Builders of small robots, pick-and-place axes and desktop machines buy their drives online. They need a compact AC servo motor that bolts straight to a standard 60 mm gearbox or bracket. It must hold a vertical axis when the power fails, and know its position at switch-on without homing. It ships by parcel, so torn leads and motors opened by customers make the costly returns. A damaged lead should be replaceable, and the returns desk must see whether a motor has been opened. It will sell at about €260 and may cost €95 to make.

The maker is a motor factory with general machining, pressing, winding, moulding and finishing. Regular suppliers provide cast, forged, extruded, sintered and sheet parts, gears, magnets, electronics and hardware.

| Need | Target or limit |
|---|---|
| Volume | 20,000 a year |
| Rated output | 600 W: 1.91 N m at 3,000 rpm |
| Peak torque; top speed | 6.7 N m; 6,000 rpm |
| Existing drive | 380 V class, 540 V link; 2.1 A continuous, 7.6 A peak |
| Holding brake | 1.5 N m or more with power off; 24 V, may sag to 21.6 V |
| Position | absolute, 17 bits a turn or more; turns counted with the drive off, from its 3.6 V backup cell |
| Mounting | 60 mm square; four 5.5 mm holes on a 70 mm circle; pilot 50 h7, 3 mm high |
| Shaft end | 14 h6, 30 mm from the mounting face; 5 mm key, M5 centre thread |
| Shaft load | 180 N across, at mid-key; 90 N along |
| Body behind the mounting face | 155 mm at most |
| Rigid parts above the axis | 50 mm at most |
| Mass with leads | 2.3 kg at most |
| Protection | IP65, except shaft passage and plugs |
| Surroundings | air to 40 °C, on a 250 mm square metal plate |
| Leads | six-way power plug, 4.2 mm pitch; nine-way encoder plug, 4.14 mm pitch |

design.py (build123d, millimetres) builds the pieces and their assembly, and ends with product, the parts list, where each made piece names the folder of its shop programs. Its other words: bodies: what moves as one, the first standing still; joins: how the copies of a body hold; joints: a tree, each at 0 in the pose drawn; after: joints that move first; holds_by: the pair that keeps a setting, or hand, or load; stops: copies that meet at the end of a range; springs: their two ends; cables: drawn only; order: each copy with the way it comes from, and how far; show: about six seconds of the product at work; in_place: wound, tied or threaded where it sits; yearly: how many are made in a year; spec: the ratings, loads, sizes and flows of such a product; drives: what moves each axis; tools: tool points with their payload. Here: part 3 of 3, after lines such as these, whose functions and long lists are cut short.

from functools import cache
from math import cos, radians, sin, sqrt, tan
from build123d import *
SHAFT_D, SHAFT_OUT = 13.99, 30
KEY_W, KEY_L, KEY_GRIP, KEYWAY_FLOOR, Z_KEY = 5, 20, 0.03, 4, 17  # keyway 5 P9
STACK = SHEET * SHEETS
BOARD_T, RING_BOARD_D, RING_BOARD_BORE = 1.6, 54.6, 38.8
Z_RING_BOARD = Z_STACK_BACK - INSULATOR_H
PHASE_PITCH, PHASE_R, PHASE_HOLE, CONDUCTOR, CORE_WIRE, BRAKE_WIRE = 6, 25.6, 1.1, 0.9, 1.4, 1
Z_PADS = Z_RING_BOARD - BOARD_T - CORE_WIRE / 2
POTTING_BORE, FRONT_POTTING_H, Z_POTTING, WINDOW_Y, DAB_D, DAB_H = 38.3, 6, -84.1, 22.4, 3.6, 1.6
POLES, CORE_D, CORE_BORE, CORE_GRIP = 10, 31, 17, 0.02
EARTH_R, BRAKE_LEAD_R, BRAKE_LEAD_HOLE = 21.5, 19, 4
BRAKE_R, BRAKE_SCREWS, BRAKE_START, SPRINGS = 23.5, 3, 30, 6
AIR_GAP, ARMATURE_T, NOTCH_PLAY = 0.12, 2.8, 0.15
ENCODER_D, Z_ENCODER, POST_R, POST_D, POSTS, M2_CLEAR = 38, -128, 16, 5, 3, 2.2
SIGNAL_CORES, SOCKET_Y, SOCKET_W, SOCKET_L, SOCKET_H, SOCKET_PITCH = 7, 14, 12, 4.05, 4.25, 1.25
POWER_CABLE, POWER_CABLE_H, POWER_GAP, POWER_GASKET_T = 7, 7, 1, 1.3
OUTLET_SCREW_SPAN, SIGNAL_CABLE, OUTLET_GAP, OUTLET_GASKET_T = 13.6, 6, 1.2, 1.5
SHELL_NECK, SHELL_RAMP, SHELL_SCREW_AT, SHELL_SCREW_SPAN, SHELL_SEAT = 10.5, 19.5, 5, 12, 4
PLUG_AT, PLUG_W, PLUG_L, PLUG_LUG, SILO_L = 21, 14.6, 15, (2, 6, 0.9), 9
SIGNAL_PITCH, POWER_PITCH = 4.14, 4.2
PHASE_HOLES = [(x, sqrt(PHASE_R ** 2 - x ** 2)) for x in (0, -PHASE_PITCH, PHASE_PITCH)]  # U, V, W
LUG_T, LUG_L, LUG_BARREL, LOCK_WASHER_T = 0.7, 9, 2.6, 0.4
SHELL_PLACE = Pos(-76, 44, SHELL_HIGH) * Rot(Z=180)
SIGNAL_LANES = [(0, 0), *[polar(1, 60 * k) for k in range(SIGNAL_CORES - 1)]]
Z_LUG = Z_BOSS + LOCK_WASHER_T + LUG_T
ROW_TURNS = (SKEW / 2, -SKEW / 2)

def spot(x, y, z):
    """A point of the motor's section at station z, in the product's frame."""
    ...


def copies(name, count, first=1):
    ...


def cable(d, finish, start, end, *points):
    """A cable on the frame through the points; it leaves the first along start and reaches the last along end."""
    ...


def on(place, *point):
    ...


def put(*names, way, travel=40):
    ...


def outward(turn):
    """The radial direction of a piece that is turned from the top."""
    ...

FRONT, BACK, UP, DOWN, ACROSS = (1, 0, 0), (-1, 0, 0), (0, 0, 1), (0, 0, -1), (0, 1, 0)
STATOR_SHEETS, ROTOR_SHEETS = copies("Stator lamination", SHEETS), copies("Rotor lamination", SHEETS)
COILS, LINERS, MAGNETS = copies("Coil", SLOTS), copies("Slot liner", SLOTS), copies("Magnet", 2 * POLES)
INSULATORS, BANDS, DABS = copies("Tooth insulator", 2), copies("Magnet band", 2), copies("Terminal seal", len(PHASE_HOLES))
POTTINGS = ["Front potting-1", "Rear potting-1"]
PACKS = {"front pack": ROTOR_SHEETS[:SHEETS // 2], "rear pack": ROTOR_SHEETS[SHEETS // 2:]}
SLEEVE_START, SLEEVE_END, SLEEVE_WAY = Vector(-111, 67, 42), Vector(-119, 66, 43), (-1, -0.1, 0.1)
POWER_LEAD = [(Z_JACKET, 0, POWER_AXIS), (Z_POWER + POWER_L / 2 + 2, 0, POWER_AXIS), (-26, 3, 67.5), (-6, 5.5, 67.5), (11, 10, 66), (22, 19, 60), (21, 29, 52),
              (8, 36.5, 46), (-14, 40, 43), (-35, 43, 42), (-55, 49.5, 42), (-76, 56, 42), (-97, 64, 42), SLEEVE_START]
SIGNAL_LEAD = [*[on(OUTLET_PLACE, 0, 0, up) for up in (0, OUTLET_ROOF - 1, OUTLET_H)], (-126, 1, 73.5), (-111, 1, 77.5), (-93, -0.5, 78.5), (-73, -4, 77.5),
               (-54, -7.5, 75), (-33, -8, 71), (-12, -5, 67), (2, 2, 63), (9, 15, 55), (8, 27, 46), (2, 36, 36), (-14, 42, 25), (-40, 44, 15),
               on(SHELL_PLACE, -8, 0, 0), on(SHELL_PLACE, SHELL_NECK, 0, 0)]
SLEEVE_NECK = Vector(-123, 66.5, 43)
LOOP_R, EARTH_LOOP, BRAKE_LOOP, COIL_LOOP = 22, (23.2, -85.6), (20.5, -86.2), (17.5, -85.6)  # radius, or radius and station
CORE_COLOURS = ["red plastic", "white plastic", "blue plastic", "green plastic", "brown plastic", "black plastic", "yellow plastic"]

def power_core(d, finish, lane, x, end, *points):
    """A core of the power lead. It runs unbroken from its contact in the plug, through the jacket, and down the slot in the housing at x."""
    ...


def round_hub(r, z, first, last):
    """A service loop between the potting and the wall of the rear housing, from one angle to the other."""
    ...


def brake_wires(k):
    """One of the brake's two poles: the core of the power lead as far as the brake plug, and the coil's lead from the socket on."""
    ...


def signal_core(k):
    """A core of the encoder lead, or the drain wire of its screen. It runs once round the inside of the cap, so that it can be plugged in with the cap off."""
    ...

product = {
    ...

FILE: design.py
    # Hot, the rated torque takes 2.1 A and loses 122 W; on a 250 mm square plate in air of 40 C the winding then reaches about 140 C, within class F
    # The brake's springs press with 163 N and hold 2.2 N m, or 1.55 N m if the friction falls to 0.25
    "drives": [{"joint": "shaft", "by": ["Coil-1", "Magnet-1"], "rated": 1.91, "peak": 6.7, "speed": 6000 * 6, "brake": True}],
    "tools": [{"on": "Shaft-1", "at": spot(0, 0, Z_KEY), "payload_kg": 18}],
    # Rails, all from the drive in its cabinet, which holds their fuses, the overload trip and the suppressor of the brake coil:
    #   U, V, W: inverter on a 540 V link, 2.1 A rated and 7.6 A peak; power plug, three 0.5 mm2 cores soldered in the connection board, twelve coils in star
    #   Earth: power plug, 0.5 mm2 core, ring lug on a serrated washer that bites the bare spot face in the rear housing
    #   Brake: 24 V 0.32 A from the drive's brake relay, which the stop circuit opens; power plug, two 0.14 mm2 cores, brake plug and socket, brake coil
    #   Encoder: 5 V 0.1 A, a 3.6 V backup cell for the turn counter and an RS-485 pair; encoder plug, three twisted pairs, board plug, encoder board
    #   Screen of the encoder lead: seventh way of both plugs, drain wire, encoder board, and through one of its screws to the frame
    "cables": [
        cable(POWER_CABLE, "#26282b rubber", FRONT, SLEEVE_WAY, *POWER_LEAD),
        cable(POWER_CABLE + 0.8, "black rubber", SLEEVE_WAY, SLEEVE_WAY, SLEEVE_START, SLEEVE_END),
        cable(POWER_CABLE - 1.5, "black rubber", SLEEVE_WAY, SLEEVE_NECK - SLEEVE_END, SLEEVE_END, SLEEVE_NECK),
        *[power_core(CORE_WIRE, colour, lane, x, DOWN, spot(x, y, Z_PADS)) for colour, lane, (x, y) in zip(CORE_COLOURS, (2, 3, 0), PHASE_HOLES)],
        *[cable(CONDUCTOR, "tin", FRONT, FRONT, spot(x, y, Z_PADS), spot(x, y, Z_RING_BOARD - BOARD_T / 4)) for x, y in PHASE_HOLES],  # their bare ends, in the holes
        power_core(CORE_WIRE, CORE_COLOURS[3], 4, -PHASE_PITCH / 2, UP, spot(-PHASE_PITCH / 2, WINDOW_Y + 2.2, Z_PADS - 0.2), spot(-6.5, 21.4, EARTH_LOOP[1] - 0.2),
                   *round_hub(*EARTH_LOOP, 130, 310), spot(EARTH_R, -LUG_L, Z_LUG - LUG_BARREL / 2 - 0.1)),
        *[wire for k in range(2) for wire in brake_wires(k)],
        cable(SIGNAL_CABLE, "#26282b rubber", UP, BACK, *SIGNAL_LEAD),
        *[signal_core(k) for k in range(SIGNAL_CORES)],
        *[cable(0.9, colour, BACK, BACK, on(SHELL_PLACE, SHELL_NECK, *lane), on(SHELL_PLACE, PLUG_AT, SIGNAL_PITCH * (k % 3 - 1), SIGNAL_PITCH * (k // 3 - 1)))
          for k, (lane, colour) in enumerate(zip(SIGNAL_LANES, CORE_COLOURS))],
    ],
    "order": [
        put("Stator housing-1", way=UP),
        {"group": "stator", "steps": [
            *[put(sheet, way=BACK, travel=5) for sheet in STATOR_SHEETS],
            put(*LINERS, way=BACK, travel=STACK + 10),
            put(INSULATORS[0], way=FRONT, travel=5),
            put(INSULATORS[1], way=BACK, travel=5),
            {"put": COILS, "in_place": "wound"},
            put("Connection board-1", way=BACK, travel=8)]},
        put("@stator", way=BACK, travel=80),  # the shrinking fixture holds it by the weld grooves, with the terminals under the wire slot
        # The resin is poured round a mandrel, with a rubber plug in the wire slot that keeps the terminals free
        *[{"put": [name], "in_place": "poured"} for name in POTTINGS],
        put("Dowel-1", way=BACK, travel=10),
        # The power lead comes with its seal and ferrule on it; its cores, lug and brake plug go in through the slot, and the phases are soldered from behind
        put("Power seal-1", way=UP, travel=10),
        put("Power ferrule-1", way=UP, travel=15),
        *[{"put": [name], "in_place": "poured"} for name in DABS],
        put("Power cover-1", way=UP, travel=20),
        put(*copies("Power cover screw", 2), way=UP, travel=20),
        *[{"group": name, "steps": [put(sheet, way=BACK, travel=5) for sheet in pack]} for name, pack in PACKS.items()],
        {"group": "rotor", "steps": [
            put("Shaft-1", way=UP),
            put("Balance ring-1", way=BACK, travel=110),
            *[put(f"@{name}", way=BACK, travel=105) for name in PACKS],
            put("Balance ring-2", way=BACK, travel=55),
            put("Magnet holder-1", way=BACK, travel=10),  # pressed before any bearing is on, with the shaft's front end on the anvil
            *[put(name, way=outward(360 * k / POLES + ROW_TURNS[k // POLES]), travel=10) for k, name in enumerate(MAGNETS)],
            *[{"put": [name], "in_place": "wound"} for name in BANDS],
            put("Rear bearing inner ring-1", "Rear bearing outer ring-1", way=BACK, travel=50),
            put("Hub key-1", way=UP, travel=10)]},
        {"group": "front end", "steps": [
            put("Front flange-1", way=UP),
            put("Front bearing inner ring-1", "Front bearing outer ring-1", way=BACK, travel=20),
            put("Bore circlip-1", way=BACK, travel=10),
            put("@rotor", way=BACK, travel=55),
            put("Shaft circlip-1", way=FRONT),
            put("Lip seal-1", way=FRONT),
            put("Front O-ring-1", way=BACK, travel=120)]},
        put("@front end", way=FRONT, travel=125),
        put(*copies("Flange screw", 4), way=FRONT, travel=15),

        # The brake is a closed unit; its gap is gauged at the open rim, and it is run in and tested before it is fitted
        {"group": "brake", "steps": [
            put("Brake body-1", way=UP),
            put("Brake coil-1", way=BACK, travel=15),
            put("Lead sleeve-1", way=FRONT, travel=10),
            put(*copies("Brake spring", SPRINGS), way=BACK, travel=15),
            put(*copies("Brake sleeve", BRAKE_SCREWS), way=BACK, travel=10),
            put("Armature-1", way=BACK, travel=10),
            put("Friction disc-1", way=BACK, travel=10),
            put("Brake plate-1", way=BACK, travel=10),
            put(*copies("Brake plate screw", BRAKE_SCREWS), way=BACK, travel=20)]},
        # The service loops let the rear housing lie beside the motor while the earth lug is screwed on and the brake is plugged in
        {"group": "rear end", "steps": [
            put("Rear housing-1", way=UP),
            put("@brake", way=BACK, travel=35),
            put(*copies("Brake screw", BRAKE_SCREWS), way=FRONT, travel=20),
            {"group": "brake connector", "steps": [put("Brake socket-1", way=UP), put("Brake plug-1", way=(0, -1, 0), travel=8)]},
            put("@brake connector", way=FRONT, travel=15),
            put("Rear O-ring-1", way=FRONT, travel=10),
            put("Lock washer-1", way=FRONT, travel=10),
            put("Earth lug-1", way=FRONT, travel=10),
            put("Earth screw-1", way=FRONT, travel=15),
            put("Wave washer-1", way=FRONT, travel=15)]},
        put("@rear end", way=BACK, travel=45),
        put("Brake hub-1", way=BACK, travel=20),  # with 24 V on the brake, so that the disc floats into line
        put("Hub circlip-1", way=BACK, travel=15),
        put("Encoder magnet-1", way=BACK, travel=10),
        {"group": "plate", "steps": [
            put("Encoder plate-1", way=UP),
            put("Dowel-2", way=FRONT, travel=10),
            put("Dowel-3", "Dowel-4", way=BACK, travel=10),
            put("Rear O-ring-2", way=FRONT, travel=10)]},
        put("@plate", way=BACK, travel=20),
        put(*copies("Tie screw", 4), way=BACK, travel=50),
        {"group": "encoder", "steps": [put("Encoder board-1", way=UP), put("Board socket-1", way=BACK, travel=10)]},
        put("@encoder", way=BACK, travel=10),
        put(*copies("Board screw", POSTS), way=BACK, travel=15),
        put("Board plug-1", way=UP, travel=8),  # its cores are threaded through cover, ferrule, seal, cap and gasket beforehand
        put("Cap gasket-1", way=BACK, travel=20),
        put("Encoder cap-1", way=BACK, travel=20),
        put(*copies("Cap screw", 4), way=BACK, travel=30),
        put("Encoder seal-1", way=UP, travel=10),
        put("Encoder ferrule-1", way=UP, travel=10),
        put("Encoder cover-1", way=UP, travel=10),
        put(*copies("Encoder cover screw", 2), way=UP, travel=15),
        put("Power plug-1", way=UP),
        put("Backshell bottom-1", way=UP),
        put("Encoder plug-1", way=UP),
        put("Backshell top-1", way=UP),
        put(*copies("Backshell screw", 2), way=UP, travel=15),
        put("Key-1", way=UP, travel=10),
        put(*copies("Tamper seal", 3), way=(0, -1, 0), travel=5),
        put("Tamper seal-4", way=BACK, travel=5),
        put("Folded seal-1", way=UP, travel=5),
        put("Warning label-1", way=(0, -1, 0), travel=5),
    ],
    "show": [
        {"move": {"brake": AIR_GAP, "disc": AIR_GAP / 2}, "seconds": 0.5},
        {"move": {"shaft": 90}, "seconds": 0.8},
        {"move": {"shaft": 1080}, "seconds": 2.2, "steady": True},
        {"move": {"shaft": 0}, "seconds": 2},
        {"move": {"brake": 0, "disc": 0}, "seconds": 0.5},
    ],
    "spec": {
        "grams": 2000,  # with its leads
        "volts": 380, "watts": 600, "ip": 65,  # the body is IP65, the shaft passage and the plugs are not
        "mates": [["Front flange-1", "PCD 70"], ["Shaft-1", "M5"]],
        "loads": [{"joint": "shaft", "newton_metres": 6.7}, {"on": "Shaft-1", "newtons": 180, "way": DOWN, "at": spot(0, 0, Z_KEY)},
                  {"on": "Shaft-1", "newtons": 90, "way": BACK, "at": spot(0, 0, SHAFT_OUT)}],
    },
}
